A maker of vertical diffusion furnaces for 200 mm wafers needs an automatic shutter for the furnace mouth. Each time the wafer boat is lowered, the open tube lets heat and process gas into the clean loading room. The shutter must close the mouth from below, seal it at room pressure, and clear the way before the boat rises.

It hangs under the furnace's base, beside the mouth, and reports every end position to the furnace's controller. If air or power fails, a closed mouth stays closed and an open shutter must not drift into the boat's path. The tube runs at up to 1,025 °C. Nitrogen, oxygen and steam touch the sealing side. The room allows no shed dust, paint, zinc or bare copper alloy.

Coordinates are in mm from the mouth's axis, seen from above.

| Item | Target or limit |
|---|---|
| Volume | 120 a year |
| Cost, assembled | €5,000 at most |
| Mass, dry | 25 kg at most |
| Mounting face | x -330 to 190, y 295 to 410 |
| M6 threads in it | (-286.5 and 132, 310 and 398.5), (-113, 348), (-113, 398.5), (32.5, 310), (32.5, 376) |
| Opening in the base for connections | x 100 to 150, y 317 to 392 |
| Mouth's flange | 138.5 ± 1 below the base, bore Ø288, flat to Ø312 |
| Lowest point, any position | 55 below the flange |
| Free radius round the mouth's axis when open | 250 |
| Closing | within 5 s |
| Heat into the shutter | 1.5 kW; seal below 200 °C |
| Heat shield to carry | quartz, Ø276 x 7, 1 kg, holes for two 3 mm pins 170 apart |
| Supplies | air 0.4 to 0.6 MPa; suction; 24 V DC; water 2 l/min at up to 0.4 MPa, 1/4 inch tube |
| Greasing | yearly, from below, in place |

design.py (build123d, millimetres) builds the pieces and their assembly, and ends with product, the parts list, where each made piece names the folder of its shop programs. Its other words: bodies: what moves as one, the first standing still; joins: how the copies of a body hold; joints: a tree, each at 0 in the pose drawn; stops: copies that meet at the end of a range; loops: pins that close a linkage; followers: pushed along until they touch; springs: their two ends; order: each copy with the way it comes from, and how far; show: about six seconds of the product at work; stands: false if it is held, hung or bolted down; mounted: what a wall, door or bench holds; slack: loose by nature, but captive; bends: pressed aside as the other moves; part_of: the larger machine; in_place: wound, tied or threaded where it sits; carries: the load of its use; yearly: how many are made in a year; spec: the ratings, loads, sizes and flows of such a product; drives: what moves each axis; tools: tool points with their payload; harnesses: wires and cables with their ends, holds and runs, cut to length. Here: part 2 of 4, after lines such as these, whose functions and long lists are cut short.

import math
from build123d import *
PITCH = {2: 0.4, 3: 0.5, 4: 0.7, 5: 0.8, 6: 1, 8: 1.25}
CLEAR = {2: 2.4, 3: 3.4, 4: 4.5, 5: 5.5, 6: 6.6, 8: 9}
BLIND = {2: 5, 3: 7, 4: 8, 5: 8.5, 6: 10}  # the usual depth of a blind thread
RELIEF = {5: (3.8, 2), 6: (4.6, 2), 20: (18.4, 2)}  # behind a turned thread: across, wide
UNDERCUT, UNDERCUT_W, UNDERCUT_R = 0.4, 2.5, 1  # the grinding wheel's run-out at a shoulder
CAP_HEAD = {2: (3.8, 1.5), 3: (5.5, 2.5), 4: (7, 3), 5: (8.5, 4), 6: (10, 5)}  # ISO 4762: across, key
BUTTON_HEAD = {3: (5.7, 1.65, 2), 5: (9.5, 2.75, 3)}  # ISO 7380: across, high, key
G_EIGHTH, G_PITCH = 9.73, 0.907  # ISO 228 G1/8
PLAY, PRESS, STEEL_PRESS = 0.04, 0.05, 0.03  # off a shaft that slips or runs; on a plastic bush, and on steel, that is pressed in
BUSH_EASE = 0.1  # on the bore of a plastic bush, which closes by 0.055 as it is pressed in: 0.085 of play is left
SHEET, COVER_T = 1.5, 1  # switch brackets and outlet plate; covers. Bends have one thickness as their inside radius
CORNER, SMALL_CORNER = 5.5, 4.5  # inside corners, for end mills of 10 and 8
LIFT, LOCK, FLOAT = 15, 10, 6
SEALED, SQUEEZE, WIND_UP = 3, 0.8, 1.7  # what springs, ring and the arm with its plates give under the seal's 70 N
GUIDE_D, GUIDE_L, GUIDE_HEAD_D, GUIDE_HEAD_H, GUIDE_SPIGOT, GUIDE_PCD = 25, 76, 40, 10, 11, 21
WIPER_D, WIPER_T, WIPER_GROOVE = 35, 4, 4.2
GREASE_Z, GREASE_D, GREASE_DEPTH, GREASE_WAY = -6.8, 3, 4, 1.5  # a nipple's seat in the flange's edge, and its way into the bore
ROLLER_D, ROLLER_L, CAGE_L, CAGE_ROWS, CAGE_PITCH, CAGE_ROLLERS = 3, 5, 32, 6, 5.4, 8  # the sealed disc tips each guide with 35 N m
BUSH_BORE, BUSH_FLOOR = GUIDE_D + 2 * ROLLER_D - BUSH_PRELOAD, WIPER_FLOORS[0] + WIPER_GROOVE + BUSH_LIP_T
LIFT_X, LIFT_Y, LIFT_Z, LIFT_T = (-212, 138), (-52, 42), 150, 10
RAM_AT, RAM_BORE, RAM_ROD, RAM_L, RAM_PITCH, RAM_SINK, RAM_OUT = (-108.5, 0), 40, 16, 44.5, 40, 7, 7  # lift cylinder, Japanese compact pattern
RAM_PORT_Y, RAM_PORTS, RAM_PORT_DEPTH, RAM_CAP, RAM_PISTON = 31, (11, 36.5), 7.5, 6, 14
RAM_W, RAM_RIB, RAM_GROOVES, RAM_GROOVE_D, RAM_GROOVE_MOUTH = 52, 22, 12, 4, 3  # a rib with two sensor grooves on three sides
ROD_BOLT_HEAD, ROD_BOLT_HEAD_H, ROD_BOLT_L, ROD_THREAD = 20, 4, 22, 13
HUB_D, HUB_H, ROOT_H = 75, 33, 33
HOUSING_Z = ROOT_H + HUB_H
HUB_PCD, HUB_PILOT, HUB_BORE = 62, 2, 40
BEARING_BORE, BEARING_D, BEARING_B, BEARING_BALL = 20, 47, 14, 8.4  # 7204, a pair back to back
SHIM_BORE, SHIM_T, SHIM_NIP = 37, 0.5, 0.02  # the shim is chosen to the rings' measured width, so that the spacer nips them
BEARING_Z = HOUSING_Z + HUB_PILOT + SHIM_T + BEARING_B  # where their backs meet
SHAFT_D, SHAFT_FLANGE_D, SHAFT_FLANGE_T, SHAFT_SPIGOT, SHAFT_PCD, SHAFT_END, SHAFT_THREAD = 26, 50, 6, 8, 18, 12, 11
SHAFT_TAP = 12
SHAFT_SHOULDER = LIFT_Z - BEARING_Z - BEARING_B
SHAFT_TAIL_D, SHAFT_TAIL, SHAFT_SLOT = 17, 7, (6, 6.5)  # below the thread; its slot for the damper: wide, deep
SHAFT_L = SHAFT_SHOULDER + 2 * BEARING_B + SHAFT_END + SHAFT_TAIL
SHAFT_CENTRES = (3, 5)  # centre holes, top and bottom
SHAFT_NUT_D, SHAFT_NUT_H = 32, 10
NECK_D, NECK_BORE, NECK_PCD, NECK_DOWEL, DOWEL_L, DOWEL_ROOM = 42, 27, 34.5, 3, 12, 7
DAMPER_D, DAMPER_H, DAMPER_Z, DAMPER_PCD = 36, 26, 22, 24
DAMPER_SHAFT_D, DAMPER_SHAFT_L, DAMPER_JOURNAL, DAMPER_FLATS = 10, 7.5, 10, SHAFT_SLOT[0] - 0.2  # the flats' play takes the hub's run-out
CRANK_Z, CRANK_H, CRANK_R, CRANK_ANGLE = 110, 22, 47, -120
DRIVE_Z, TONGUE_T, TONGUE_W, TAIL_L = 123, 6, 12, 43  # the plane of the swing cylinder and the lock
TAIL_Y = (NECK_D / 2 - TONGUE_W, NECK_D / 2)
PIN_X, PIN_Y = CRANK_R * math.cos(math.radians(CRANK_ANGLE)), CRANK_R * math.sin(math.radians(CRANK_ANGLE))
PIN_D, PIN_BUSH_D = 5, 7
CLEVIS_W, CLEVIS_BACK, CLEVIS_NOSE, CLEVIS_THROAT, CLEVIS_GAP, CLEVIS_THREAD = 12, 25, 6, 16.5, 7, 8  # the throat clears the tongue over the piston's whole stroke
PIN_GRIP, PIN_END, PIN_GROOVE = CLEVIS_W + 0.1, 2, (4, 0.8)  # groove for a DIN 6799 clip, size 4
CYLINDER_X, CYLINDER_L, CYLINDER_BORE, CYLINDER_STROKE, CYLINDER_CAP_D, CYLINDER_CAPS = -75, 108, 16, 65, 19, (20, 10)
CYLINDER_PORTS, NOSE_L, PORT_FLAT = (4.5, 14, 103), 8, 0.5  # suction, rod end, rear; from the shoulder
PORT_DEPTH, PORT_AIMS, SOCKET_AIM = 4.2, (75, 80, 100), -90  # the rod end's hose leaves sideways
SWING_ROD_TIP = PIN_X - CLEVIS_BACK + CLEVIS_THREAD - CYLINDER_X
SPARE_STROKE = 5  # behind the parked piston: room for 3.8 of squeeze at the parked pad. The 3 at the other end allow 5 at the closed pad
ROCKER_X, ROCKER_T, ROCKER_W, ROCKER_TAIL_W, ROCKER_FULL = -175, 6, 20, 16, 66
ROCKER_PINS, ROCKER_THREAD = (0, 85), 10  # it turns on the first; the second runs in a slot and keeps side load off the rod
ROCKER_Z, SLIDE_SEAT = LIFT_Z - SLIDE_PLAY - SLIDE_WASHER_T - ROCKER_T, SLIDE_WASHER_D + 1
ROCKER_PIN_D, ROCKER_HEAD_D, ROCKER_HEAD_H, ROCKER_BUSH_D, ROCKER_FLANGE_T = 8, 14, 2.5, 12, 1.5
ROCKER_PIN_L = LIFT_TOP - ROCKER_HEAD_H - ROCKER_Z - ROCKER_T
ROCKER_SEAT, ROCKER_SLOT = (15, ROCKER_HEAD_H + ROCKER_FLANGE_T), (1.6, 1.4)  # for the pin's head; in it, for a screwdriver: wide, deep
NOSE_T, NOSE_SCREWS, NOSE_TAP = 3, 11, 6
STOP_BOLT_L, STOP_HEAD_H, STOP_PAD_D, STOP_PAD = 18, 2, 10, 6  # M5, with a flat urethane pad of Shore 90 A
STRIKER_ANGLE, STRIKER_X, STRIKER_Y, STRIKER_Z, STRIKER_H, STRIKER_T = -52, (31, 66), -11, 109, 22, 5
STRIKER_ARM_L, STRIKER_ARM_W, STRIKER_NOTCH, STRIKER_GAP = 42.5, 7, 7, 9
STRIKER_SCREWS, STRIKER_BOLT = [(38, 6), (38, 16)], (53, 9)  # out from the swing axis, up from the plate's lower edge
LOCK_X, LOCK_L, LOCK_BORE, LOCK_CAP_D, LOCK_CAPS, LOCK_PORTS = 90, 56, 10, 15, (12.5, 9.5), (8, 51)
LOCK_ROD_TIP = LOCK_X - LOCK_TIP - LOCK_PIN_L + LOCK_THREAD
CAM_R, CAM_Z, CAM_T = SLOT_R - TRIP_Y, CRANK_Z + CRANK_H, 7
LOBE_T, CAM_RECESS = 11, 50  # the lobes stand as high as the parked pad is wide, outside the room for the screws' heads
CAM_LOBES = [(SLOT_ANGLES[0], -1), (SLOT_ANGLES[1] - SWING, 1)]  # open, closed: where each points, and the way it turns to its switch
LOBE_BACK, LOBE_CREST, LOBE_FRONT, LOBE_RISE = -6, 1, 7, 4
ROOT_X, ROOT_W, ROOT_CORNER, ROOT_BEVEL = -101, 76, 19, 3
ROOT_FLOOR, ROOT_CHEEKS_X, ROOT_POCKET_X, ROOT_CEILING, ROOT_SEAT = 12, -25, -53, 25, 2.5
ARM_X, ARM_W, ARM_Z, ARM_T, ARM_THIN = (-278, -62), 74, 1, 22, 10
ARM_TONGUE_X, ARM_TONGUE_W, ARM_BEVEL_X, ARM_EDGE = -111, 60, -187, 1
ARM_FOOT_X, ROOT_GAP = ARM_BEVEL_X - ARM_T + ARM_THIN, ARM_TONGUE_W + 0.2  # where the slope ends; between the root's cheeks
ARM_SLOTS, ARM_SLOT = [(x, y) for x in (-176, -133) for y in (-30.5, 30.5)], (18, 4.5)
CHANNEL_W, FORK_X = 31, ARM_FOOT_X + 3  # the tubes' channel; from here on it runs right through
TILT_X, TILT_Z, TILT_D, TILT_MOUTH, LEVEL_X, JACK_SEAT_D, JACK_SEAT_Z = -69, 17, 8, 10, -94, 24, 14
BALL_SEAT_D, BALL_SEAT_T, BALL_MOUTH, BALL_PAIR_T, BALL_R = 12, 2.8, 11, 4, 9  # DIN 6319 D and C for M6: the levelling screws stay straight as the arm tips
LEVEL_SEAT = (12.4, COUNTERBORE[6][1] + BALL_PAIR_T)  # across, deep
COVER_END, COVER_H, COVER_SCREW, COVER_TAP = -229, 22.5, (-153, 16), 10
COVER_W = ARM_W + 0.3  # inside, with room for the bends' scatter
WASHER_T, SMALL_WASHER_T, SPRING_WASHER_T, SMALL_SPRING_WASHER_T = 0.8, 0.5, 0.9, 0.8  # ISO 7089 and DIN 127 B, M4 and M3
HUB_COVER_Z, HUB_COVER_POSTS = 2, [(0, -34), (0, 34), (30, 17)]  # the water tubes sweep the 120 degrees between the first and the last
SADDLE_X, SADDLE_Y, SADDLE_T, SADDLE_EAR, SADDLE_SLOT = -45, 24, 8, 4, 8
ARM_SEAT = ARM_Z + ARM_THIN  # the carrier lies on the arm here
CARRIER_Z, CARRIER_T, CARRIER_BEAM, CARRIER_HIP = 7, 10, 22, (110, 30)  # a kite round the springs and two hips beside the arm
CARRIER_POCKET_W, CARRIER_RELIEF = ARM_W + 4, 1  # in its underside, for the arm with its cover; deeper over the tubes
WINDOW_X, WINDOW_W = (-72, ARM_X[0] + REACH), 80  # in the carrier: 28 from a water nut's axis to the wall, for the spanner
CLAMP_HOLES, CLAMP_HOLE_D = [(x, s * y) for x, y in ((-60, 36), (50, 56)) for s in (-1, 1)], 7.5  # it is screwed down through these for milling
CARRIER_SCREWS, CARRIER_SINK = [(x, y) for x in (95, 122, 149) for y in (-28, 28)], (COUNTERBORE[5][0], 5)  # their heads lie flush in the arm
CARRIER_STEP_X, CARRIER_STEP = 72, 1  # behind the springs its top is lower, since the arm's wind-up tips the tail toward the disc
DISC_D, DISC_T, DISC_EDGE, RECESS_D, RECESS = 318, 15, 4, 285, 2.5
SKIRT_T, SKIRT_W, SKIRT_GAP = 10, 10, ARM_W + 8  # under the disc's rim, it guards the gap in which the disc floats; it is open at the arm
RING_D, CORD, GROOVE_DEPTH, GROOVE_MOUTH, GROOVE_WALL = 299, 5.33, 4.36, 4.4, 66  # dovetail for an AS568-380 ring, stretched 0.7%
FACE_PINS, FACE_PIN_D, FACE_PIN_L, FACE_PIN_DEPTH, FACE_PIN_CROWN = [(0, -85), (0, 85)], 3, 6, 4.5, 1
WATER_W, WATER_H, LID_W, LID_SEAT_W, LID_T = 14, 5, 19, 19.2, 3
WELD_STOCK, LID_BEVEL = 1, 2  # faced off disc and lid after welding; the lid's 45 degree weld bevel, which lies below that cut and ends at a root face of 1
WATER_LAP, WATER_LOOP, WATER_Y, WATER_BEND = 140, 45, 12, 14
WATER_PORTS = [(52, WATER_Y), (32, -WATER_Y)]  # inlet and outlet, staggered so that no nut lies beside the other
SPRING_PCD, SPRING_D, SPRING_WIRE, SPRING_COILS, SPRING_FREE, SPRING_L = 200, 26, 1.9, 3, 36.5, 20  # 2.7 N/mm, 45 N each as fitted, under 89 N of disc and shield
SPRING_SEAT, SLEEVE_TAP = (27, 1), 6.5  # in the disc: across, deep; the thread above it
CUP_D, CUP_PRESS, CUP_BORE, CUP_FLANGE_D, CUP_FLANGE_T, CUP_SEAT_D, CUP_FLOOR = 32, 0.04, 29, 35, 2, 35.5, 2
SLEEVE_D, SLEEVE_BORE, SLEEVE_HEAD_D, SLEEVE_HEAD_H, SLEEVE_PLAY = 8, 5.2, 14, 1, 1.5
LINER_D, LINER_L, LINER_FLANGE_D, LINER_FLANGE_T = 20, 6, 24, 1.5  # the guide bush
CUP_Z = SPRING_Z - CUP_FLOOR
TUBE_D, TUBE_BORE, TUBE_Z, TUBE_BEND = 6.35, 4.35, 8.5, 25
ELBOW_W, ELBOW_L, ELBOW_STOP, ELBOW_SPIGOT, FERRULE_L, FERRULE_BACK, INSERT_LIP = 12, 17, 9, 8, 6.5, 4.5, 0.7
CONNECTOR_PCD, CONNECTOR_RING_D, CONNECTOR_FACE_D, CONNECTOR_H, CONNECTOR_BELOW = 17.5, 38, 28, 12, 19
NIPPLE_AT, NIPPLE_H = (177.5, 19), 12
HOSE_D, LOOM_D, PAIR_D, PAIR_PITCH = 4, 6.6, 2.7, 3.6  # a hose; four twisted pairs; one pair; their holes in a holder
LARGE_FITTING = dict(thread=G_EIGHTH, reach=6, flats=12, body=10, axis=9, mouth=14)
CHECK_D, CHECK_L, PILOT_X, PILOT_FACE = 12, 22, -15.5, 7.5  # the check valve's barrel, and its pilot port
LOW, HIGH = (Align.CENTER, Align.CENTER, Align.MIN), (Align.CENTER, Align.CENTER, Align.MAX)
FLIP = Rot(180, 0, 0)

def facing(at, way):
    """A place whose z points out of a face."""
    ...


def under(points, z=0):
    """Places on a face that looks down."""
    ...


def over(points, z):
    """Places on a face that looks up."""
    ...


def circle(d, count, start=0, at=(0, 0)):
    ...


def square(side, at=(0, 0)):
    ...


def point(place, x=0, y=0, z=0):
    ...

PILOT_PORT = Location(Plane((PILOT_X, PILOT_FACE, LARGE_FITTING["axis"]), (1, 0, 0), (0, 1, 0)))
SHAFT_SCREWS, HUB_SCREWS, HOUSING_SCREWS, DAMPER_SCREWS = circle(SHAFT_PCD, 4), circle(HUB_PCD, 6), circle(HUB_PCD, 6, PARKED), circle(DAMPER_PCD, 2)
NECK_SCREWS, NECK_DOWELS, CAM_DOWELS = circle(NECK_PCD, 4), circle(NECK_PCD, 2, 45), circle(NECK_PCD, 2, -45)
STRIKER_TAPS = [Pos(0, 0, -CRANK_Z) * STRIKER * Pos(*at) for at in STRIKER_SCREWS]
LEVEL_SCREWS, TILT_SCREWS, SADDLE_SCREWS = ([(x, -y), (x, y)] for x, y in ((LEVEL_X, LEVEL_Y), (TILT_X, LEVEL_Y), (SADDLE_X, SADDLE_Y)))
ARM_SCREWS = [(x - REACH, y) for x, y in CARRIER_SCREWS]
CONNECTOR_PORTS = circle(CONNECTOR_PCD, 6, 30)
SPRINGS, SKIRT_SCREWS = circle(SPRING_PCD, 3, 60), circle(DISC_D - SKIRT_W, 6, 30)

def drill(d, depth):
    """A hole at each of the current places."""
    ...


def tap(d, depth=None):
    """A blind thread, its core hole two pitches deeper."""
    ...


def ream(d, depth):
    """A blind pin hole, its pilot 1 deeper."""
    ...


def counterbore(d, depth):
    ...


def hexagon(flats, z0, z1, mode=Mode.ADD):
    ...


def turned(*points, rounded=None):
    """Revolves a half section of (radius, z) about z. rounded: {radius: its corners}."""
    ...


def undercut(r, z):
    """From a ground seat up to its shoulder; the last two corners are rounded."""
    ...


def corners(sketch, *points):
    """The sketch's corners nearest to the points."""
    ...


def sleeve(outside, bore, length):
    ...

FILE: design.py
# ---------------------------------------------------------------- swing drive and hub


def make_rocker():
    length = CYLINDER_X - ROCKER_X
    step, wide, narrow = length - ROCKER_FULL, ROCKER_W / 2, ROCKER_TAIL_W / 2
    with BuildPart() as rocker:
        with BuildSketch():
            Polygon((0, -narrow), (step - 6, -narrow), (step, -wide), (length, -wide), (length, wide), (step, wide), (step - 6, narrow), (0, narrow), align=None)
            Circle(narrow)
            with Locations(*[(x, 0) for x in ROCKER_PINS]):
                Circle(3, mode=Mode.SUBTRACT)
        extrude(amount=ROCKER_T)
        with Locations(*[facing((length, s * NOSE_SCREWS / 2, ROCKER_T / 2), (1, 0, 0)) for s in (-1, 1)]):
            tap(3, NOSE_TAP)
    return rocker.part


def make_rocker_bush():
    """The top of its flange is z = 0."""
    r, bore, flange = (ROCKER_BUSH_D + PRESS) / 2, (ROCKER_PIN_D + BUSH_EASE) / 2, ROCKER_HEAD_D / 2
    foot = 0.2 - ROCKER_PIN_L
    with BuildPart() as bush:
        turned((bore, foot), (r - 0.3, foot), (r, foot + 0.6), (r, -ROCKER_FLANGE_T), (flange, -ROCKER_FLANGE_T), (flange, 0), (bore, 0))
    return bush.part


def make_rocker_pin():
    r, head, end = (ROCKER_PIN_D - PLAY) / 2, ROCKER_HEAD_D / 2, -ROCKER_PIN_L - ROCKER_THREAD
    neck, relief = RELIEF[6][0] / 2, -ROCKER_PIN_L - RELIEF[6][1]
    with BuildPart() as pin:
        turned((0, end), (2.4, end), (3, end + 0.6), (3, relief), (neck, relief), (neck, -ROCKER_PIN_L), (r, -ROCKER_PIN_L),
               (r, 0), (head, 0), (head, ROCKER_HEAD_H - 0.3), (head - 0.3, ROCKER_HEAD_H), (0, ROCKER_HEAD_H))
        with Locations((0, 0, ROCKER_HEAD_H)):
            Box(ROCKER_HEAD_D, *ROCKER_SLOT, align=HIGH, mode=Mode.SUBTRACT)
    return pin.part


def make_nose_plate():
    top, below = ROCKER_Z + ROCKER_T - DRIVE_Z, 11
    with BuildPart() as plate:
        with BuildSketch() as outline:
            with Locations((0, (top - below) / 2)):
                Rectangle(ROCKER_W, top + below)
            fillet(outline.vertices(), 1)
            Circle(5.1, mode=Mode.SUBTRACT)
            with Locations(*circle(NOSE_SCREWS, 2, 0, (0, top - ROCKER_T / 2))):
                Circle(CLEAR[3] / 2, mode=Mode.SUBTRACT)
        extrude(amount=NOSE_T)
    return plate.part


def make_clevis():
    with BuildPart() as clevis:
        with Locations((CLEVIS_NOSE, 0, 0)):
            Box(CLEVIS_BACK + CLEVIS_NOSE, CLEVIS_W, CLEVIS_W, align=(Align.MAX, Align.CENTER, Align.CENTER))
            chamfer(clevis.edges().filter_by(Axis.Z).group_by(Axis.X)[-1], 2)
            Box(CLEVIS_THROAT + CLEVIS_NOSE, CLEVIS_W, CLEVIS_GAP, align=(Align.MAX, Align.CENTER, Align.CENTER), mode=Mode.SUBTRACT)
        Hole(PIN_D / 2)
        with Locations(facing((-CLEVIS_BACK, 0, 0), (-1, 0, 0))):
            drill(5, CLEVIS_BACK - CLEVIS_THROAT)
    return clevis.part


def make_clevis_pin():
    r, groove, (neck, wide) = (PIN_D - PLAY) / 2, -PIN_GRIP, PIN_GROOVE
    with BuildPart() as pin:
        turned((0, groove - PIN_END), (r - 0.4, groove - PIN_END), (r, groove - PIN_END + 0.4), (r, groove - wide), (neck / 2, groove - wide), (neck / 2, groove),
               (r, groove), (r, 0), (3.5, 0), (3.5, 0.8), (3.1, 1.2), (0, 1.2))
    return pin.part


def make_crank():
    r, pin = NECK_D / 2, (PIN_X, PIN_Y)
    lug, flanks = Rot(0, 0, STRIKER_ANGLE), (STRIKER_Y, STRIKER_Y + STRIKER_ARM_W)
    with BuildPart() as crank:
        with BuildSketch() as collar:
            Circle(r)
            with Locations(lug * Pos(0, STRIKER_Y)):  # arm for the striker plate
                Rectangle(STRIKER_ARM_L, STRIKER_ARM_W, align=Align.MIN)
            fillet(corners(collar, *[point(lug, r, y)[:2] for y in flanks]), SMALL_CORNER)
        extrude(amount=CRANK_H)
        with BuildSketch(Plane.XY.offset(DRIVE_Z - CRANK_Z)) as arms:
            Circle(r)
            SlotCenterPoint((PIN_X / 2, PIN_Y / 2), pin, TONGUE_W)
            with Locations((0, TAIL_Y[0])):  # tail for the lock
                Rectangle(TAIL_L, TONGUE_W, align=Align.MIN)
            roots = [point(Rot(0, 0, CRANK_ANGLE), r, s * TONGUE_W / 2)[:2] for s in (-1, 1)]
            fillet(corners(arms, *roots, (r, TAIL_Y[0])), SMALL_CORNER)
            with Locations(pin):
                Circle(PIN_BUSH_D / 2, mode=Mode.SUBTRACT)
        extrude(amount=TONGUE_T / 2, both=True)
        Hole(NECK_BORE / 2)
        with Locations(*NECK_SCREWS):
            Hole(CLEAR[4] / 2)
        with Locations(*under(NECK_DOWELS)):
            ream(NECK_DOWEL, DOWEL_ROOM)
        with Locations(*over(CAM_DOWELS, CRANK_H)):
            ream(NECK_DOWEL, DOWEL_L / 2)
        with Locations(*STRIKER_TAPS):
            drill(4, STRIKER_ARM_W)
    return crank.part


def make_crank_bush():
    r, bore = (PIN_BUSH_D + PRESS) / 2, (PIN_D + BUSH_EASE) / 2
    with BuildPart() as bush:
        turned((bore, 0), (r - 0.3, 0), (r, 0.6), (r, TONGUE_T), (bore, TONGUE_T))
    return bush.part


def make_switch_cam():
    """One lobe trips the open switch and meets the parked stop, the other trips the closed switch."""
    r = NECK_D / 2
    lobe = [(0, LOBE_BACK), (CAM_R + 1, LOBE_BACK), (CAM_R, LOBE_CREST), (CAM_R - LOBE_RISE, LOBE_FRONT), (0, LOBE_FRONT)]
    roots = [point(Rot(0, 0, angle), r, turn * y)[:2] for angle, turn in CAM_LOBES for y in (LOBE_BACK, LOBE_FRONT)]
    with BuildPart() as cam:
        with BuildSketch() as outline:
            Circle(r)
            for angle, turn in CAM_LOBES:
                Polygon(*[(x, turn * y) for x, y in lobe[::turn]], rotation=angle, align=None)
            Circle(CAM_R, mode=Mode.INTERSECT)
            fillet(corners(outline, *roots), SMALL_CORNER)
        extrude(amount=LOBE_T)
        with Locations((0, 0, LOBE_T)):
            drill(CAM_RECESS, LOBE_T - CAM_T)
        Hole(NECK_BORE / 2)
        with Locations(*NECK_SCREWS):
            Hole(CLEAR[4] / 2)
        with Locations(*CAM_DOWELS):
            Hole(NECK_DOWEL / 2)
    return cam.part


def make_striker_plate():
    start, end = STRIKER_X
    with BuildPart() as plate:
        with BuildSketch():
            with Locations((start, 0)):
                Rectangle(end - start, STRIKER_H, align=Align.MIN)
            with Locations((end, STRIKER_H / 2)):
                SlotOverall(2 * STRIKER_NOTCH, STRIKER_NOTCH, mode=Mode.SUBTRACT)
        extrude(amount=STRIKER_T)
        for d, places in ((CLEAR[4], STRIKER_SCREWS), (5, [STRIKER_BOLT])):
            with Locations(*places):
                Hole(d / 2)
    return plate.part


def make_pivot_shaft():  # below the lift plate
    r, seat, flange, spigot = SHAFT_D / 2, BEARING_BORE / 2, SHAFT_FLANGE_D / 2, (SHAFT_SPIGOT - PLAY) / 2
    relief, tail, end = undercut(seat, -SHAFT_SHOULDER), SHAFT_TAIL_D / 2, SHAFT_TAIL - SHAFT_L
    with BuildPart() as shaft:  # the seat is ground to k5, for the two 7204
        turned((0, -SHAFT_L), (tail - 0.5, -SHAFT_L), (tail, 0.5 - SHAFT_L), (tail, end), (seat - 0.8, end), (seat, end + 0.8), *relief, (r, -SHAFT_SHOULDER), (r, -SHAFT_FLANGE_T),
               (flange - 0.5, -SHAFT_FLANGE_T), (flange, 0.5 - SHAFT_FLANGE_T), (flange, -0.5), (flange - 0.5, 0),
               (spigot, 0), (spigot, LIFT_T - 0.5), (spigot - 0.5, LIFT_T), (0, LIFT_T), rounded={UNDERCUT_R: relief[1:], 2.5: [(r, -SHAFT_FLANGE_T)]})
        with Locations((0, 0, end + SHAFT_THREAD)):
            add(sleeve(SHAFT_D, *RELIEF[BEARING_BORE]), mode=Mode.SUBTRACT)
        for place, mouth in zip((Pos(0, 0, LIFT_T), Pos(0, 0, -SHAFT_L) * FLIP), SHAFT_CENTRES):
            with Locations(place):
                Cone(0, mouth / 2, mouth / 2 / math.tan(math.radians(30)), align=HIGH, mode=Mode.SUBTRACT)
        with Locations((0, 0, -SHAFT_L)):
            Box(SHAFT_D, *SHAFT_SLOT, align=LOW, mode=Mode.SUBTRACT)
        with Locations(*SHAFT_SCREWS):
            tap(5, SHAFT_TAP)
    return shaft.part


def make_bearing_housing():
    r, neck, bore, seat = HUB_D / 2, NECK_D / 2, NECK_BORE / 2, BEARING_D / 2
    shoulder, top = BEARING_Z + BEARING_B - HOUSING_Z, CRANK_Z - HOUSING_Z
    with BuildPart() as housing:
        turned((seat, 0.5), (seat + 0.5, 0), (r - 0.5, 0), (r, 0.5), (r, HUB_H - 0.5), (r - 0.5, HUB_H), (neck, HUB_H), (neck, top - 0.3), (neck - 0.3, top),
               (bore, top), (bore, shoulder + 0.5), (HUB_BORE / 2, shoulder + 0.5), (HUB_BORE / 2, shoulder), (seat, shoulder))
        with Locations(*under(HOUSING_SCREWS)):
            tap(6)
        with Locations(*over(NECK_SCREWS, top)):
            tap(4)
        with Locations(*over(NECK_DOWELS, top)):
            ream(NECK_DOWEL, DOWEL_L / 2)
    return housing.part


def make_hub_spacer():
    r, pilot, bore = HUB_D / 2, (BEARING_D - PLAY) / 2, HUB_BORE / 2
    with BuildPart() as spacer:
        Cylinder(r, HUB_H, align=LOW)
        chamfer(spacer.edges().filter_by(GeomType.CIRCLE), 0.5)
        with Locations((0, 0, -HUB_PILOT)):  # the upper pilot clamps the bearings' outer rings
            Cylinder(pilot, HUB_H + 2 * HUB_PILOT + SHIM_NIP, align=LOW)
        rims = spacer.edges().sort_by(Axis.Z)
        chamfer([rims[0], rims[-1]], 0.4)
        Hole(bore)
        with Locations(*HUB_SCREWS):
            Hole(CLEAR[6] / 2)
    return spacer.part


# ---------------------------------------------------------------- arm


def root_outline(start):
    """The plan of the arm root from x = start to its cut corners."""
    y = ROOT_W / 2
    with BuildSketch() as outline:
        Polygon((start, -y), (y - ROOT_CORNER, -y), (y, ROOT_CORNER - y), (y, y - ROOT_CORNER), (y - ROOT_CORNER, y), (start, y), align=None)
    return outline.sketch


def make_arm_root():
    with BuildPart() as root:
        extrude(root_outline(ROOT_X), ROOT_H)
        chamfer(root.edges().group_by(Axis.X)[0].sort_by(Axis.Z)[-1], ROOT_BEVEL)
        with BuildSketch():
            with Locations((ROOT_CHEEKS_X, 0)):
                Rectangle(ROOT_W, ROOT_W, align=(Align.MIN, Align.CENTER))
                Rectangle(ROOT_CHEEKS_X - ROOT_X, ROOT_GAP, align=(Align.MAX, Align.CENTER))
        extrude(amount=ROOT_FLOOR, mode=Mode.SUBTRACT)
        with BuildSketch():
            with Locations((ROOT_X, 0)):
                RectangleRounded(2 * (ROOT_POCKET_X - ROOT_X), ROOT_GAP, CORNER)
        extrude(amount=ROOT_CEILING, mode=Mode.SUBTRACT)
        with Locations((0, 0, ROOT_H)):
            drill(BEARING_D, ROOT_SEAT)
            drill(DAMPER_D, ROOT_H - DAMPER_Z)
        for d, places in ((6, HUB_SCREWS), (5, DAMPER_SCREWS)):
            with Locations(*under(places, ROOT_FLOOR)):
                counterbore(d, ROOT_H)
        with Locations(*under(HUB_COVER_POSTS + SADDLE_SCREWS, ROOT_FLOOR)):
            tap(3)
        with Locations(*over(LEVEL_SCREWS, ROOT_H)):
            drill(6, ROOT_H - ROOT_CEILING)
        with Locations(*[facing((TILT_X, s * ROOT_W / 2, TILT_Z), (0, s, 0)) for s in (-1, 1)]):
            CounterSinkHole(TILT_D / 2, TILT_MOUTH / 2, ROOT_W / 2, 90)
    return root.part


def make_tilt_pin():
    with BuildPart() as pin:
        Cylinder((TILT_D - PLAY) / 2, ROOT_W - 1)
        chamfer(pin.edges().filter_by(GeomType.CIRCLE), 0.5)
    return pin.part


def arm_outline():
    """The arm in plan, with the tongue that lies between the root's cheeks."""
    (x0, x1), y, tongue = ARM_X, ARM_W / 2, ARM_TONGUE_W / 2
    with BuildSketch() as outline:
        Polygon((x0, -y), (ARM_TONGUE_X, -y), (ARM_TONGUE_X, -tongue), (x1, -tongue), (x1, tongue), (ARM_TONGUE_X, tongue), (ARM_TONGUE_X, y), (x0, y), align=None)
        with Locations((FORK_X, 0)):  # under the disc it ends as a fork, short of the water nuts
            Rectangle(FORK_X - x0, CHANNEL_W, align=(Align.MAX, Align.CENTER), mode=Mode.SUBTRACT)
        fillet(corners(outline, (ARM_TONGUE_X, -tongue), (ARM_TONGUE_X, tongue), *circle(CHANNEL_W, 2, 90, (FORK_X, 0))), SMALL_CORNER)
        fillet(corners(outline, (x1, -tongue), (x1, tongue)), 2)
    return outline.sketch


def make_arm():
    (x0, x1), y, tongue, foot = ARM_X, ARM_W / 2, ARM_TONGUE_W / 2, ARM_FOOT_X
    with BuildPart() as arm:
        with BuildSketch(Plane.XZ):
            Polygon((x0, 0), (x1, 0), (x1, ARM_T), (ARM_BEVEL_X, ARM_T), (foot, ARM_THIN), (x0, ARM_THIN), align=None)
        extrude(amount=y, both=True)
        chamfer(arm.edges().filter_by(Axis.X).group_by(Axis.Z)[0], ARM_EDGE)
        extrude(arm_outline(), ARM_T, mode=Mode.INTERSECT)
        with Locations((x0, 0, 0)):  # the tubes' channel
            Box(x1 - x0, CHANNEL_W, ROOT_FLOOR - ARM_Z, align=(Align.MIN, Align.CENTER, Align.MIN), mode=Mode.SUBTRACT)
        with BuildSketch():
            with Locations(*ARM_SLOTS):
                SlotOverall(*ARM_SLOT)
        extrude(amount=ARM_T, mode=Mode.SUBTRACT)
        with Locations(*under(ARM_SCREWS)):
            drill(CLEAR[5], ARM_THIN)
            drill(*CARRIER_SINK)
        with Locations(*under(LEVEL_SCREWS)):
            drill(CLEAR[6], ARM_T)
            drill(*LEVEL_SEAT)
        with Locations(*under([(LEVEL_X, 0)])):
            drill(JACK_SEAT_D, JACK_SEAT_Z - ARM_Z)
            drill(8, ARM_T)
        with Locations(*under(TILT_SCREWS)):
            drill(5, TILT_Z - ARM_Z)
        with Locations(facing((TILT_X, tongue, TILT_Z - ARM_Z), (0, 1, 0))):
            drill(TILT_D, ARM_TONGUE_W)
        with Locations(*[facing((COVER_SCREW[0], s * y, COVER_SCREW[1] - ARM_Z), (0, s, 0)) for s in (-1, 1)]):
            tap(4, COVER_TAP)
    return arm.part


def cover_side():
    """A side of the arm's cover: low where it passes under the carrier."""
    top, low = COVER_H, ARM_SEAT - 0.5
    with BuildSketch() as side:
        Polygon((COVER_END, 0), (ARM_TONGUE_X, 0), (ARM_TONGUE_X, top - 2), (ARM_TONGUE_X - 2, top), (ARM_BEVEL_X, top),
                (ARM_BEVEL_X - 4, top - 4), (ARM_BEVEL_X - 4, low), (COVER_END, low), align=None)
        with Locations(COVER_SCREW):
            Circle(CLEAR[4] / 2, mode=Mode.SUBTRACT)
    return side.sketch


def make_arm_cover():
    with BuildPart() as cover:
        with BuildSketch(Plane.YZ.offset(COVER_END)):
            with Locations((0, COVER_H)):
                RectangleRounded(COVER_W + 2 * COVER_T, 2 * COVER_H, 2 * COVER_T)
                RectangleRounded(COVER_W, 2 * (COVER_H - COVER_T), COVER_T, mode=Mode.SUBTRACT)
        extrude(amount=ARM_TONGUE_X - COVER_END)
        extrude(Plane.XZ * cover_side(), COVER_W / 2 + COVER_T, both=True, mode=Mode.INTERSECT)
    return cover.part


def make_hub_cover():
    with BuildPart() as cover:
        extrude(root_outline(ROOT_CHEEKS_X + 0.5), COVER_T)
        fillet(cover.edges().filter_by(Axis.Z), 1)
        with Locations(*HUB_COVER_POSTS):
            Hole(CLEAR[3] / 2)
    return cover.part


def make_cover_spacer():
    return sleeve(6, 3.2, ROOT_FLOOR - HUB_COVER_Z - COVER_T)


def make_tube_saddle():
    ear, body, drop = SADDLE_Y + 4.5, SADDLE_Y - 6, ROOT_FLOOR - TUBE_Z + SEALED
    with BuildPart() as saddle:
        with BuildSketch(Plane.YZ) as section:
            Rectangle(2 * ear, SADDLE_EAR, align=(Align.CENTER, Align.MAX))
            Rectangle(2 * body, ROOT_FLOOR, align=(Align.CENTER, Align.MAX))
            fillet(corners(section, (-body, -SADDLE_EAR), (body, -SADDLE_EAR)), 3)
            with GridLocations(2 * WATER_Y, 0, 2, 1):  # the tubes sink and tilt with the disc
                SlotCenterToCenter(2 * drop, SADDLE_SLOT, rotation=90, mode=Mode.SUBTRACT)
        extrude(amount=SADDLE_T / 2, both=True)
        with GridLocations(0, 2 * SADDLE_Y, 1, 2):
            Hole(CLEAR[3] / 2)
    return saddle.part


# ---------------------------------------------------------------- disc


def carrier_blank():
    kite = [*SPRINGS, (CARRIER_HIP[0], -CARRIER_HIP[1]), CARRIER_HIP]
    with BuildSketch() as blank:
        Polygon(*kite, align=None)
        offset(amount=CARRIER_BEAM)
        Rectangle(DISC_D, ARM_W, align=(Align.MIN, Align.CENTER))  # the tail on the arm
        Circle(DISC_D / 2, mode=Mode.INTERSECT)
        with BuildSketch(mode=Mode.SUBTRACT) as window:
            Polygon(*kite, align=None)
            with Locations((sum(WINDOW_X) / 2, 0)):
                Rectangle(WINDOW_X[1] - WINDOW_X[0], WINDOW_W, mode=Mode.INTERSECT)
            fillet(window.vertices(), CORNER)
        with Locations(*CLAMP_HOLES):
            Circle(CLAMP_HOLE_D / 2, mode=Mode.SUBTRACT)
    return blank.sketch


def make_carrier():
    seat = ARM_SEAT - CARRIER_Z
    with BuildPart() as carrier:
        extrude(carrier_blank(), CARRIER_T)
        for wide, deep in ((CARRIER_POCKET_W, seat), (CHANNEL_W, seat + CARRIER_RELIEF)):
            Box(DISC_D, wide, deep, align=(Align.MIN, Align.CENTER, Align.MIN), mode=Mode.SUBTRACT)
        with Locations((CARRIER_STEP_X, 0, CARRIER_T)):
            Box(DISC_D, DISC_D, CARRIER_STEP, align=(Align.MIN, Align.CENTER, Align.MAX), mode=Mode.SUBTRACT)
        with Locations(*over(SPRINGS, CARRIER_T)):
            drill(CUP_D, CARRIER_T)
            drill(CUP_SEAT_D, CUP_FLANGE_T)
        with Locations(*over(CARRIER_SCREWS, CARRIER_T)):
            drill(5, CARRIER_T)
    return carrier.part


def make_skirt():
    with BuildPart() as skirt:
        with BuildSketch():
            Circle(DISC_D / 2)
            Circle(DISC_D / 2 - SKIRT_W, mode=Mode.SUBTRACT)
            Rectangle(DISC_D, SKIRT_GAP, align=(Align.MIN, Align.CENTER), mode=Mode.SUBTRACT)
        extrude(amount=SKIRT_T)
        with Locations(*under(SKIRT_SCREWS)):
            counterbore(3, SKIRT_T)
    return skirt.part


def make_spring_cup():
    r, flange, bore, top = (CUP_D + CUP_PRESS) / 2, CUP_FLANGE_D / 2, CUP_BORE / 2, CARRIER_Z + CARRIER_T - CUP_Z
    hole, seat = LINER_D / 2, top - CUP_FLANGE_T
    with BuildPart() as cup:
        turned((hole, 0), (r - 0.5, 0), (r, 1), (r, seat), (flange, seat), (flange, top), (bore, top), (bore, CUP_FLOOR), (hole, CUP_FLOOR))
    return cup.part

def make_guide_bush():
    """Its flange lies under the cup's floor at z = 0, and its neck centres the spring. The sleeve's cone seats in it from below."""
    r, flange = (LINER_D + PRESS) / 2, LINER_FLANGE_D / 2
    bore, mouth = SLEEVE_D / 2 + SLEEVE_PLAY, SLEEVE_HEAD_D / 2 + SLEEVE_PLAY
    seat = CUP_FLOOR + SLEEVE_HEAD_H - SLEEVE_PLAY
    with BuildPart() as bush:
        turned((mouth, -LINER_FLANGE_T), (flange, -LINER_FLANGE_T), (flange, 0), (r, 0), (r, LINER_L - 1), (r - 0.5, LINER_L), (bore, LINER_L),
               (bore, seat + mouth - bore), (mouth, seat))
    return bush.part


def make_guide_sleeve():
    r, bore, head = SLEEVE_D / 2, SLEEVE_BORE / 2, SLEEVE_HEAD_D / 2
    with BuildPart() as guide:
        turned((bore, 0), (head, 0), (head, SLEEVE_HEAD_H), (r, SLEEVE_HEAD_H + head - r), (r, SPRING_L), (bore, SPRING_L))
    return guide.part


def make_seal_spring():
    return sleeve(SPRING_D, SPRING_D - 2 * SPRING_WIRE, SPRING_L)


def water_way(width):
    """The water channel in plan: out from the inlet, one lap under the O-ring, in, round the centre and across it to the outlet."""
    out, back = (math.sqrt(WATER_LAP**2 - WATER_Y**2), WATER_Y), (math.sqrt(WATER_LAP**2 - WATER_LOOP**2), -WATER_LOOP)
    h, (inlet, outlet) = width / 2, WATER_PORTS
    with BuildSketch() as plan:
        with BuildSketch():
            for side, mode in ((h, Mode.ADD), (-h, Mode.SUBTRACT)):
                with BuildSketch(mode=mode) as bank:
                    Circle(WATER_LAP + side)
                    with Locations((0, (WATER_Y - WATER_LOOP) / 2)):
                        Rectangle(DISC_D, WATER_Y + WATER_LOOP - 2 * side, align=(Align.MIN, Align.CENTER), mode=Mode.SUBTRACT)
                    fillet(corners(bank, out, back), WATER_BEND + side)
            with Locations(inlet):
                Rectangle(inlet[0], width, align=(Align.MAX, Align.CENTER), mode=Mode.SUBTRACT)
        with BuildLine():
            ThreePointArc((0, -WATER_LOOP), (-WATER_LOOP, 0), (0, WATER_LOOP))
            RadiusArc((0, WATER_LOOP), (WATER_BEND, WATER_LOOP - WATER_BEND), WATER_BEND)
            FilletPolyline((WATER_BEND, WATER_LOOP - WATER_BEND), (WATER_BEND, -WATER_Y), outlet, radius=WATER_BEND)
            offset(amount=h)
        make_face()
        with Locations(inlet):
            Circle(h)
    return plan.sketch


def disc_section():
    """Half the disc: its stepped rim, the dovetail for the O-ring, and the recess."""
    r, recess, ring = DISC_D / 2, RECESS_D / 2, RING_D / 2
    mouth, floor = GROOVE_MOUTH / 2, DISC_T - GROOVE_DEPTH
    foot = mouth + GROOVE_DEPTH / math.tan(math.radians(GROOVE_WALL))
    lips, roots = [(ring + mouth, DISC_T), (ring - mouth, DISC_T)], [(ring + foot, floor), (ring - foot, floor)]
    with BuildSketch() as half:
        Polygon((0, 0), (r - 0.5, 0), (r, 0.5), (r, DISC_T - DISC_EDGE), (r - 1.5, DISC_T - RECESS), (r - DISC_EDGE, DISC_T - RECESS),
                (r - DISC_EDGE, DISC_T - 0.3), (r - DISC_EDGE - 0.3, DISC_T), lips[0], *roots, lips[1],
                (recess, DISC_T), (recess - 1, DISC_T - RECESS), (0, DISC_T - RECESS), align=None)
        fillet(corners(half, *roots), 0.8)
        fillet(corners(half, *lips), 0.4)
    return half.sketch


def make_disc():
    with BuildPart() as disc:
        revolve((Plane.XZ * disc_section()).faces(), Axis.Z)
        extrude(water_way(LID_SEAT_W), LID_T, mode=Mode.SUBTRACT)
        extrude(water_way(WATER_W), LID_T + WATER_H, mode=Mode.SUBTRACT)
        with Locations(*under(SPRINGS)):
            drill(*SPRING_SEAT)
            tap(5, SPRING_SEAT[1] + SLEEVE_TAP)
        with Locations(*under(SKIRT_SCREWS)):
            tap(3)
        with Locations(*over(FACE_PINS, DISC_T - RECESS)):
            drill(FACE_PIN_D, FACE_PIN_DEPTH)
    return disc.part


def make_face_pin():
    with BuildPart() as pin:
        Cylinder((FACE_PIN_D + STEEL_PRESS) / 2, FACE_PIN_L, align=LOW)
        chamfer(pin.edges().sort_by(Axis.Z)[0], 0.3)
        fillet(pin.edges().sort_by(Axis.Z)[-1], FACE_PIN_CROWN)
    return pin.part


def make_channel_lid():
    with BuildPart() as lid:
        extrude(water_way(LID_W), LID_T)
        chamfer(lid.edges().group_by(Axis.Z)[0], LID_BEVEL)  # the weld fills it
        with Locations(*WATER_PORTS):
            Hole(ELBOW_SPIGOT / 2 + 0.05)
    return lid.part


# ---------------------------------------------------------------- bought: fasteners


def make_cap_screw(d, length):
    head, key = CAP_HEAD[d]
    tip = 0.6 * PITCH[d]
    with BuildPart() as screw:
        turned((0, -length), (d / 2 - tip, -length), (d / 2, tip - length), (d / 2, 0), (head / 2, 0), (head / 2, 0.9 * d), (head / 2 - 0.08 * d, d), (0, d))
        hexagon(key, 0.45 * d, d, Mode.SUBTRACT)
    return screw.part


def make_button_screw(d, length):
    head, high, key = BUTTON_HEAD[d]
    tip, rim, crown = 0.6 * PITCH[d], (head / 2, 0.15 * high), (0.22 * head, high)
    with BuildPart() as screw:
        with BuildSketch(Plane.XZ):
            with BuildLine():
                Polyline(crown, (0, high), (0, -length), (d / 2 - tip, -length), (d / 2, tip - length), (d / 2, 0), (head / 2, 0), rim)
                RadiusArc(rim, crown, -0.6 * head)
            make_face()
        revolve(axis=Axis.Z)
        hexagon(key, 0.4 * high, high, Mode.SUBTRACT)
    return screw.part


def make_set_screw(d, length):
    with BuildPart() as screw:
        Cylinder(d / 2, length, align=HIGH)
        chamfer(screw.edges().sort_by(Axis.Z)[0], 0.6)
        hexagon(d / 2, -0.39 * length, 0, Mode.SUBTRACT)
    return screw.part


def make_nut(d, flats, high):
    corner, bevel = 0.58 * flats, 0.06 * flats
    with BuildPart() as nut:
        turned((d / 2, 0), (flats / 2 - 0.05, 0), (corner, bevel), (corner, high - bevel), (flats / 2 - 0.05, high), (d / 2, high))
        hexagon(flats, 0, high, Mode.INTERSECT)
    return nut.part


def make_dowel(d, length):
    with BuildPart() as dowel:
        Cylinder(d / 2, length, align=LOW)
        chamfer(dowel.edges().filter_by(GeomType.CIRCLE), d / 10)
    return dowel.part


def make_spring_washer(outside=7.6, bore=4.1, thick=SPRING_WASHER_T):
    """Pressed flat."""
    with BuildPart() as washer:
        add(sleeve(outside, bore, thick))
        with Locations(Location(((outside + bore) / 4, 0, thick / 2), (30, 0, 0))):
            Box(3, 0.3, 3, mode=Mode.SUBTRACT)
    return washer.part


def make_ball_seat():
    """Its flat back is z = 0; the cone is of 120 degrees."""
    r, bore, mouth = BALL_SEAT_D / 2, 7.1 / 2, BALL_MOUTH / 2
    with BuildPart() as seat:
        turned((bore, 0), (r, 0), (r, BALL_SEAT_T), (mouth, BALL_SEAT_T), (bore, BALL_SEAT_T - (mouth - bore) * math.tan(math.radians(30))))
    return seat.part


def make_ball_washer():
    """As it lies in its seat."""
    apex = BALL_SEAT_T - BALL_MOUTH / 2 * math.tan(math.radians(30))
    with BuildPart() as washer:
        add(sleeve(BALL_SEAT_D, 6.4, BALL_PAIR_T))
        with Locations((0, 0, apex + BALL_R / math.cos(math.radians(30)))):
            Sphere(BALL_R, mode=Mode.INTERSECT)
    return washer.part


def make_e_clip():
    with BuildPart() as clip:
        with BuildSketch():
            Circle(4.5)
            Circle(2, mode=Mode.SUBTRACT)
            Rectangle(5, 3.3, align=(Align.MIN, Align.CENTER), mode=Mode.SUBTRACT)
        extrude(amount=0.7)
    return clip.part


def make_shaft_nut():
    with BuildPart() as nut:
        Cylinder(SHAFT_NUT_D / 2, SHAFT_NUT_H, align=LOW)
        chamfer(nut.edges().sort_by(Axis.Z)[0], 2.5)
        Hole(BEARING_BORE / 2)
        with PolarLocations(SHAFT_NUT_D / 2, 3, 60):
            Box(4, 4, SHAFT_NUT_H, align=LOW, mode=Mode.SUBTRACT)
        with Locations(*[facing((x, y, 6), (x, y, 0)) for x, y in circle(SHAFT_NUT_D, 3)]):  # locking screws
            drill(5, 1)
            drill(2.5, 2)
    return nut.part


# ---------------------------------------------------------------- bought: bearings and cylinders


def make_bearing_outer_ring():
    mean, ball, b = (BEARING_BORE + BEARING_D) / 4, BEARING_BALL, BEARING_B
    with BuildPart() as ring:
        turned((mean + 0.2 * ball, 0), (BEARING_D / 2 - 1, 0), (BEARING_D / 2, 1), (BEARING_D / 2, b - 1), (BEARING_D / 2 - 1, b),
               (mean + 0.47 * ball, b), (mean + 0.47 * ball, b / 2), (mean + 0.2 * ball, b / 2))
        with Locations((0, 0, b / 2)):
            Torus(mean, 0.52 * ball, mode=Mode.SUBTRACT)
    return ring.part


def make_bearing_inner_ring():
    mean, ball, b, r = (BEARING_BORE + BEARING_D) / 4, BEARING_BALL, BEARING_B, BEARING_BORE / 2
    with BuildPart() as ring:
        with BuildSketch(Plane.XZ):
            Polygon((r, 1), (r + 1, 0), (mean - 0.3 * ball, 0), (mean - 0.3 * ball, b), (r + 1, b), (r, b - 1), align=None)
            with Locations((mean, b / 2)):  # cage
                Rectangle(0.24 * ball, 0.86 * b)
        revolve(axis=Axis.Z)
        with Locations(*over(circle(2 * mean, 10), b / 2)):
            Sphere(ball / 2)
    return ring.part


def make_roller_cage():
    with BuildPart() as cage:
        add(sleeve(BUSH_BORE - 0.6, GUIDE_D + 0.6, CAGE_L))
        with Locations(*[(0, 0, CAGE_L / 2 + CAGE_PITCH * (k - (CAGE_ROWS - 1) / 2)) for k in range(CAGE_ROWS)]):
            with PolarLocations((GUIDE_D + ROLLER_D) / 2, CAGE_ROLLERS):
                Cylinder(ROLLER_D / 2, ROLLER_L, rotation=(90, 0, 0))
        add(sleeve(BUSH_BORE - PLAY, GUIDE_D + PLAY, CAGE_L), mode=Mode.INTERSECT)  # the preloaded rollers are profiled to shaft and bore, and drawn just clear of both
    return cage.part


def make_wiper():
    """Its lip's side is z = 0. It is all rubber, and is folded into its groove."""
    r, lip = WIPER_D / 2, GUIDE_D / 2
    with BuildPart() as wiper:
        turned((r - 0.6, 0), (r, 0.6), (r, WIPER_T - 0.6), (r - 0.6, WIPER_T), (lip + 1, WIPER_T), (lip, 0.5), (lip + 1, 0.2), (lip + 2, WIPER_T - 1.5),
               (r - 1.8, WIPER_T - 1.5), (r - 1.8, 0))
    return wiper.part


def make_grease_nipple():
    """On a port face at z = 0; its head looks to +x."""
    with BuildPart() as nipple:
        Cylinder((GREASE_D + PRESS) / 2, GREASE_DEPTH - 0.5, align=HIGH)
        Box(5, 5, 6, align=LOW)
        with Locations(facing((0, 0, 3.5), (1, 0, 0))):
            Cylinder(1.4, 6, align=LOW)
        with Locations(facing((6.5, 0, 3.5), (1, 0, 0))):
            Sphere(2)
        with Locations(facing((8.5, 0, 3.5), (1, 0, 0))):
            drill(1, 8.5)
        with Locations((0, 0, 4.5)):
            drill(GREASE_WAY, 8)
    return nipple.part


def make_damper_case():
    """Its base is z = 0."""
    with BuildPart() as case:
        Cylinder((DAMPER_D - PLAY) / 2, DAMPER_H, align=LOW)
        chamfer(case.edges().filter_by(GeomType.CIRCLE), 1)
        with Locations((0, 0, DAMPER_H)):
            drill(DAMPER_SHAFT_D + PLAY, DAMPER_JOURNAL)
        with Locations(*under(DAMPER_SCREWS)):
            drill(5, BLIND[5])
    return case.part


def make_damper_rotor():
    """It leaves the case at z = 0."""
    with BuildPart() as rotor:
        with BuildSketch():
            Circle(DAMPER_SHAFT_D / 2)
            Rectangle(DAMPER_D, DAMPER_FLATS, mode=Mode.INTERSECT)
        extrude(amount=DAMPER_SHAFT_L)
        chamfer(rotor.edges().group_by(Axis.Z)[-1], 0.6)
        Cylinder(DAMPER_SHAFT_D / 2, DAMPER_JOURNAL, align=HIGH)
    return rotor.part


def make_lift_cylinder_body():
    """The rod's end is z = 0."""
    with BuildPart() as body:
        with BuildSketch():
            Rectangle(46, 46)
            Circle(RAM_W / 2)
            with Locations(*square(RAM_PITCH)):
                Circle(6)
            Rectangle(18, RAM_PORT_Y, align=(Align.CENTER, Align.MIN))
            with PolarLocations(RAM_W / 2, 3, 180, 270):
                Rectangle(RAM_W / 2, RAM_RIB, align=(Align.MAX, Align.CENTER))
                with GridLocations(0, RAM_GROOVES, 1, 2):
                    Rectangle(RAM_GROOVE_D, RAM_GROOVE_MOUTH, mode=Mode.SUBTRACT)
                    with Locations((-0.6 * RAM_GROOVE_D, 0)):
                        Circle(RAM_GROOVE_D / 2, mode=Mode.SUBTRACT)
        extrude(amount=-RAM_L)
        with Locations(*under(square(RAM_PITCH), -RAM_L)):
            drill(CLEAR[5], RAM_L)
            drill(9, RAM_SINK)
        with Locations(Pos(0, 0, -RAM_L) * FLIP):  # sunk end cover
            drill(RAM_BORE + 1, 1.5)
            drill(18, 2)
        with Locations((0, 0, RAM_CAP - RAM_L)):
            Cylinder(RAM_BORE / 2, RAM_PISTON + LIFT, align=LOW, mode=Mode.SUBTRACT)
        drill(RAM_ROD + 0.1, RAM_L - RAM_CAP)
        with Locations(*[facing((0, RAM_PORT_Y, -z), (0, 1, 0)) for z in RAM_PORTS]):
            drill(G_EIGHTH, RAM_PORT_DEPTH)
        passage = RAM_BORE / 2 - 3  # from the ports to both sides of the piston
        with Locations(*[facing((0, RAM_PORT_Y, z), (0, 1, 0)) for z in (2 - RAM_PORTS[0], -2 - RAM_PORTS[1])]):
            drill(3, RAM_PORT_Y - passage + 2)
    return body.part


def make_lift_cylinder_rod():
    with BuildPart() as rod:
        with Locations((0, 0, RAM_CAP - RAM_L)):
            Cylinder(RAM_BORE / 2 - 0.05, RAM_PISTON, align=LOW)
            Cylinder(RAM_ROD / 2, RAM_L - RAM_CAP + RAM_OUT, align=LOW)
        with Locations((0, 0, RAM_OUT)):
            drill(8, ROD_THREAD)
            with GridLocations(RAM_ROD, 0, 2, 1):  # spanner flats
                Box(2, RAM_ROD, RAM_OUT - 1, align=HIGH, mode=Mode.SUBTRACT)
    return rod.part


def round_cylinder_body(bore, length, cap_d, caps, nose, rod, ports):
    """A pencil cylinder along x, the shoulder behind its nose at the origin, its ports in flats that look down."""
    along = Plane.YZ
    with BuildPart() as body:
        for x0, x1, d in ((-length, caps[1] - length, cap_d), (caps[1] - length, -caps[0], bore + 1.3), (-caps[0], 0, cap_d), (0, NOSE_L, nose)):
            with BuildSketch(along.offset(x0)):
                Circle(d / 2)
            extrude(amount=x1 - x0)
        ends = body.edges().filter_by(GeomType.CIRCLE).sort_by(Axis.X)
        chamfer([ends[0], ends[-1]], 0.5)
        split(bisect_by=Plane.XY.offset(PORT_FLAT - cap_d / 2))
        for x1, d in ((-caps[0], bore), (NOSE_L, rod + 0.1)):
            with Locations(facing((x1, 0, 0), (1, 0, 0))):
                drill(d, x1 + length - caps[1])
        with Locations(*under([(-x, 0) for x in ports], PORT_FLAT - cap_d / 2)):
            drill(5, PORT_DEPTH)
        *suction, front, rear = ports
        with Locations(facing((-front, 0, PORT_FLAT - cap_d / 2 + PORT_DEPTH - 0.8), (1, 0, 0))):  # passages into the barrel
            drill(1.2, rear - front)
        for x in suction:  # and to the rod, outside its seal
            with Locations((-x, 0)):
                drill(1.2, cap_d / 2)
    return body.part


def round_cylinder_rod(bore, back, piston, rod, tip):
    with BuildPart() as part:
        for d, length in ((bore - 0.1, piston), (rod, tip - back)):
            with BuildSketch(Plane.YZ.offset(back)):
                Circle(d / 2)
            extrude(amount=length)
        chamfer(part.edges().sort_by(Axis.X)[-1], 0.4)
    return part.part


def make_swing_cylinder_body():
    return round_cylinder_body(CYLINDER_BORE, CYLINDER_L, CYLINDER_CAP_D, CYLINDER_CAPS, 10, 5, CYLINDER_PORTS)


def make_swing_cylinder_rod():
    return round_cylinder_rod(CYLINDER_BORE, CYLINDER_CAPS[1] - CYLINDER_L + SPARE_STROKE, CYLINDER_L - sum(CYLINDER_CAPS) - CYLINDER_STROKE, 5, SWING_ROD_TIP)


def make_lock_cylinder_body():
    return round_cylinder_body(LOCK_BORE, LOCK_L, LOCK_CAP_D, LOCK_CAPS, 8, 4, LOCK_PORTS)


def make_lock_cylinder_rod():
    return round_cylinder_rod(LOCK_BORE, LOCK_CAPS[1] - LOCK_L, LOCK_L - sum(LOCK_CAPS) - LOCK, 4, LOCK_ROD_TIP)


def make_stop_bolt():
    """The top of its head is z = 0; a key sets it from the shank's end."""
    end = STOP_HEAD_H + STOP_BOLT_L
    with BuildPart() as bolt:
        Cylinder(STOP_PAD_D / 2, STOP_HEAD_H, align=LOW)
        Cylinder(2.5, end, align=LOW)
        chamfer(bolt.edges().sort_by(Axis.Z)[-1], 0.5)
        hexagon(2.5, end - 2.5, end, Mode.SUBTRACT)
    return bolt.part


def make_stop_pad():
    with BuildPart() as pad:
        Cylinder(STOP_PAD_D / 2, STOP_PAD, align=HIGH)
        fillet(pad.edges().sort_by(Axis.Z)[0], 0.5)
    return pad.part


# ---------------------------------------------------------------- bought: air and water


def make_air_elbow(thread, reach, flats, body, axis, mouth, aim=0):
    """An elbow on a port face at z = 0. The hose goes in from +x turned by aim; the throttle's knob, or a plug, looks to -x."""
    socket = Rot(0, 0, aim) * facing((mouth, 0, axis), (1, 0, 0))
    with BuildPart() as elbow:
        Cylinder(thread / 2, reach, align=HIGH)
        hexagon(flats, 0, axis - body / 2 - 0.5)
        Cylinder(0.4 * body, axis, align=LOW)
        with Locations(facing((0, 0, axis), (-1, 0, 0))):
            Cylinder(body / 2, body + 1)
            Cylinder(0.3 * body, 0.7 * body, align=LOW)
        with Locations(facing((-0.7 * body, 0, axis), (-1, 0, 0))):
            Cylinder(body / 2, 1.6, align=LOW)
        with Locations(socket):
            Cylinder(0.45 * body, mouth, align=HIGH)
            drill(HOSE_D, 6)
            drill(2.5, mouth + 1.5)
        with Locations((0, 0, axis)):
            drill(2, axis + reach)
    return elbow.part


def make_check_valve():
    """A speed controller whose barrel holds a check valve, which air at the pilot port opens."""
    with BuildPart() as valve:
        add(make_air_elbow(**LARGE_FITTING))
        with Locations(facing((-CHECK_L, 0, LARGE_FITTING["axis"]), (1, 0, 0))):
            Cylinder(CHECK_D / 2, CHECK_L - LARGE_FITTING["body"] / 2, align=LOW)
            Box(CHECK_D / 2, 1, 2, mode=Mode.SUBTRACT)  # the throttle's slot
        with Locations(PILOT_PORT):
            Cylinder(4, PILOT_FACE, align=HIGH)
            drill(5, PORT_DEPTH)
    return valve.part


def make_air_tee(thread, reach, flats, body, axis, mouth):
    """On a port face at z = 0, with a hose from each side along x."""
    with BuildPart() as tee:
        Cylinder(thread / 2, reach, align=HIGH)
        hexagon(flats, 0, axis - body / 2 - 0.5)
        Cylinder(0.4 * body, axis, align=LOW)
        with Locations(*[facing((s * mouth, 0, axis), (s, 0, 0)) for s in (-1, 1)]):
            Cylinder(body / 2, mouth, align=HIGH)
            drill(HOSE_D, 6)
            drill(2.5, mouth)
        with Locations((0, 0, axis)):
            drill(2, axis + reach)
    return tee.part


def make_hose_nipple():
    with BuildPart() as nipple:
        turned((0, -4), (2.1, -4), (2.5, -3.6), (2.5, 1), (3.2, 1), (3.2, NIPPLE_H), (0, NIPPLE_H))
        hexagon(7, 0, 3)
        with BuildSketch(Plane.XY.offset(3.5)):  # knurled cap nut
            Circle(3.75)
            with PolarLocations(3.8, 18, 10):
                Rectangle(0.5, 0.5, rotation=45, mode=Mode.SUBTRACT)
        extrude(amount=NIPPLE_H - 4)
        with BuildSketch(Plane.XZ):  # the knurl's cross grooves
            with Locations((3.85, NIPPLE_H / 2 + 1.5)), GridLocations(0, 1, 1, 7):
                Rectangle(0.5, 0.5, rotation=45)
        revolve(axis=Axis.Z, mode=Mode.SUBTRACT)
        with Locations((0, 0, NIPPLE_H)):
            drill(HOSE_D, 6)
            drill(2, NIPPLE_H + 4)
    return nipple.part


def connector_face():
    """The outline of the air connector's face, with its ports, centre screw and keyways."""
    r = CONNECTOR_FACE_D / 2
    with BuildSketch() as face:
        Circle(r)
        Circle(3.2, mode=Mode.SUBTRACT)
        with Locations(*CONNECTOR_PORTS):
            Circle(HOSE_D / 2, mode=Mode.SUBTRACT)
        with Locations((-r, 0)):
            Circle(2.6, mode=Mode.SUBTRACT)
        with Locations((r, 0)):
            RectangleRounded(5, 11, 1.5, mode=Mode.SUBTRACT)
    return face.sketch
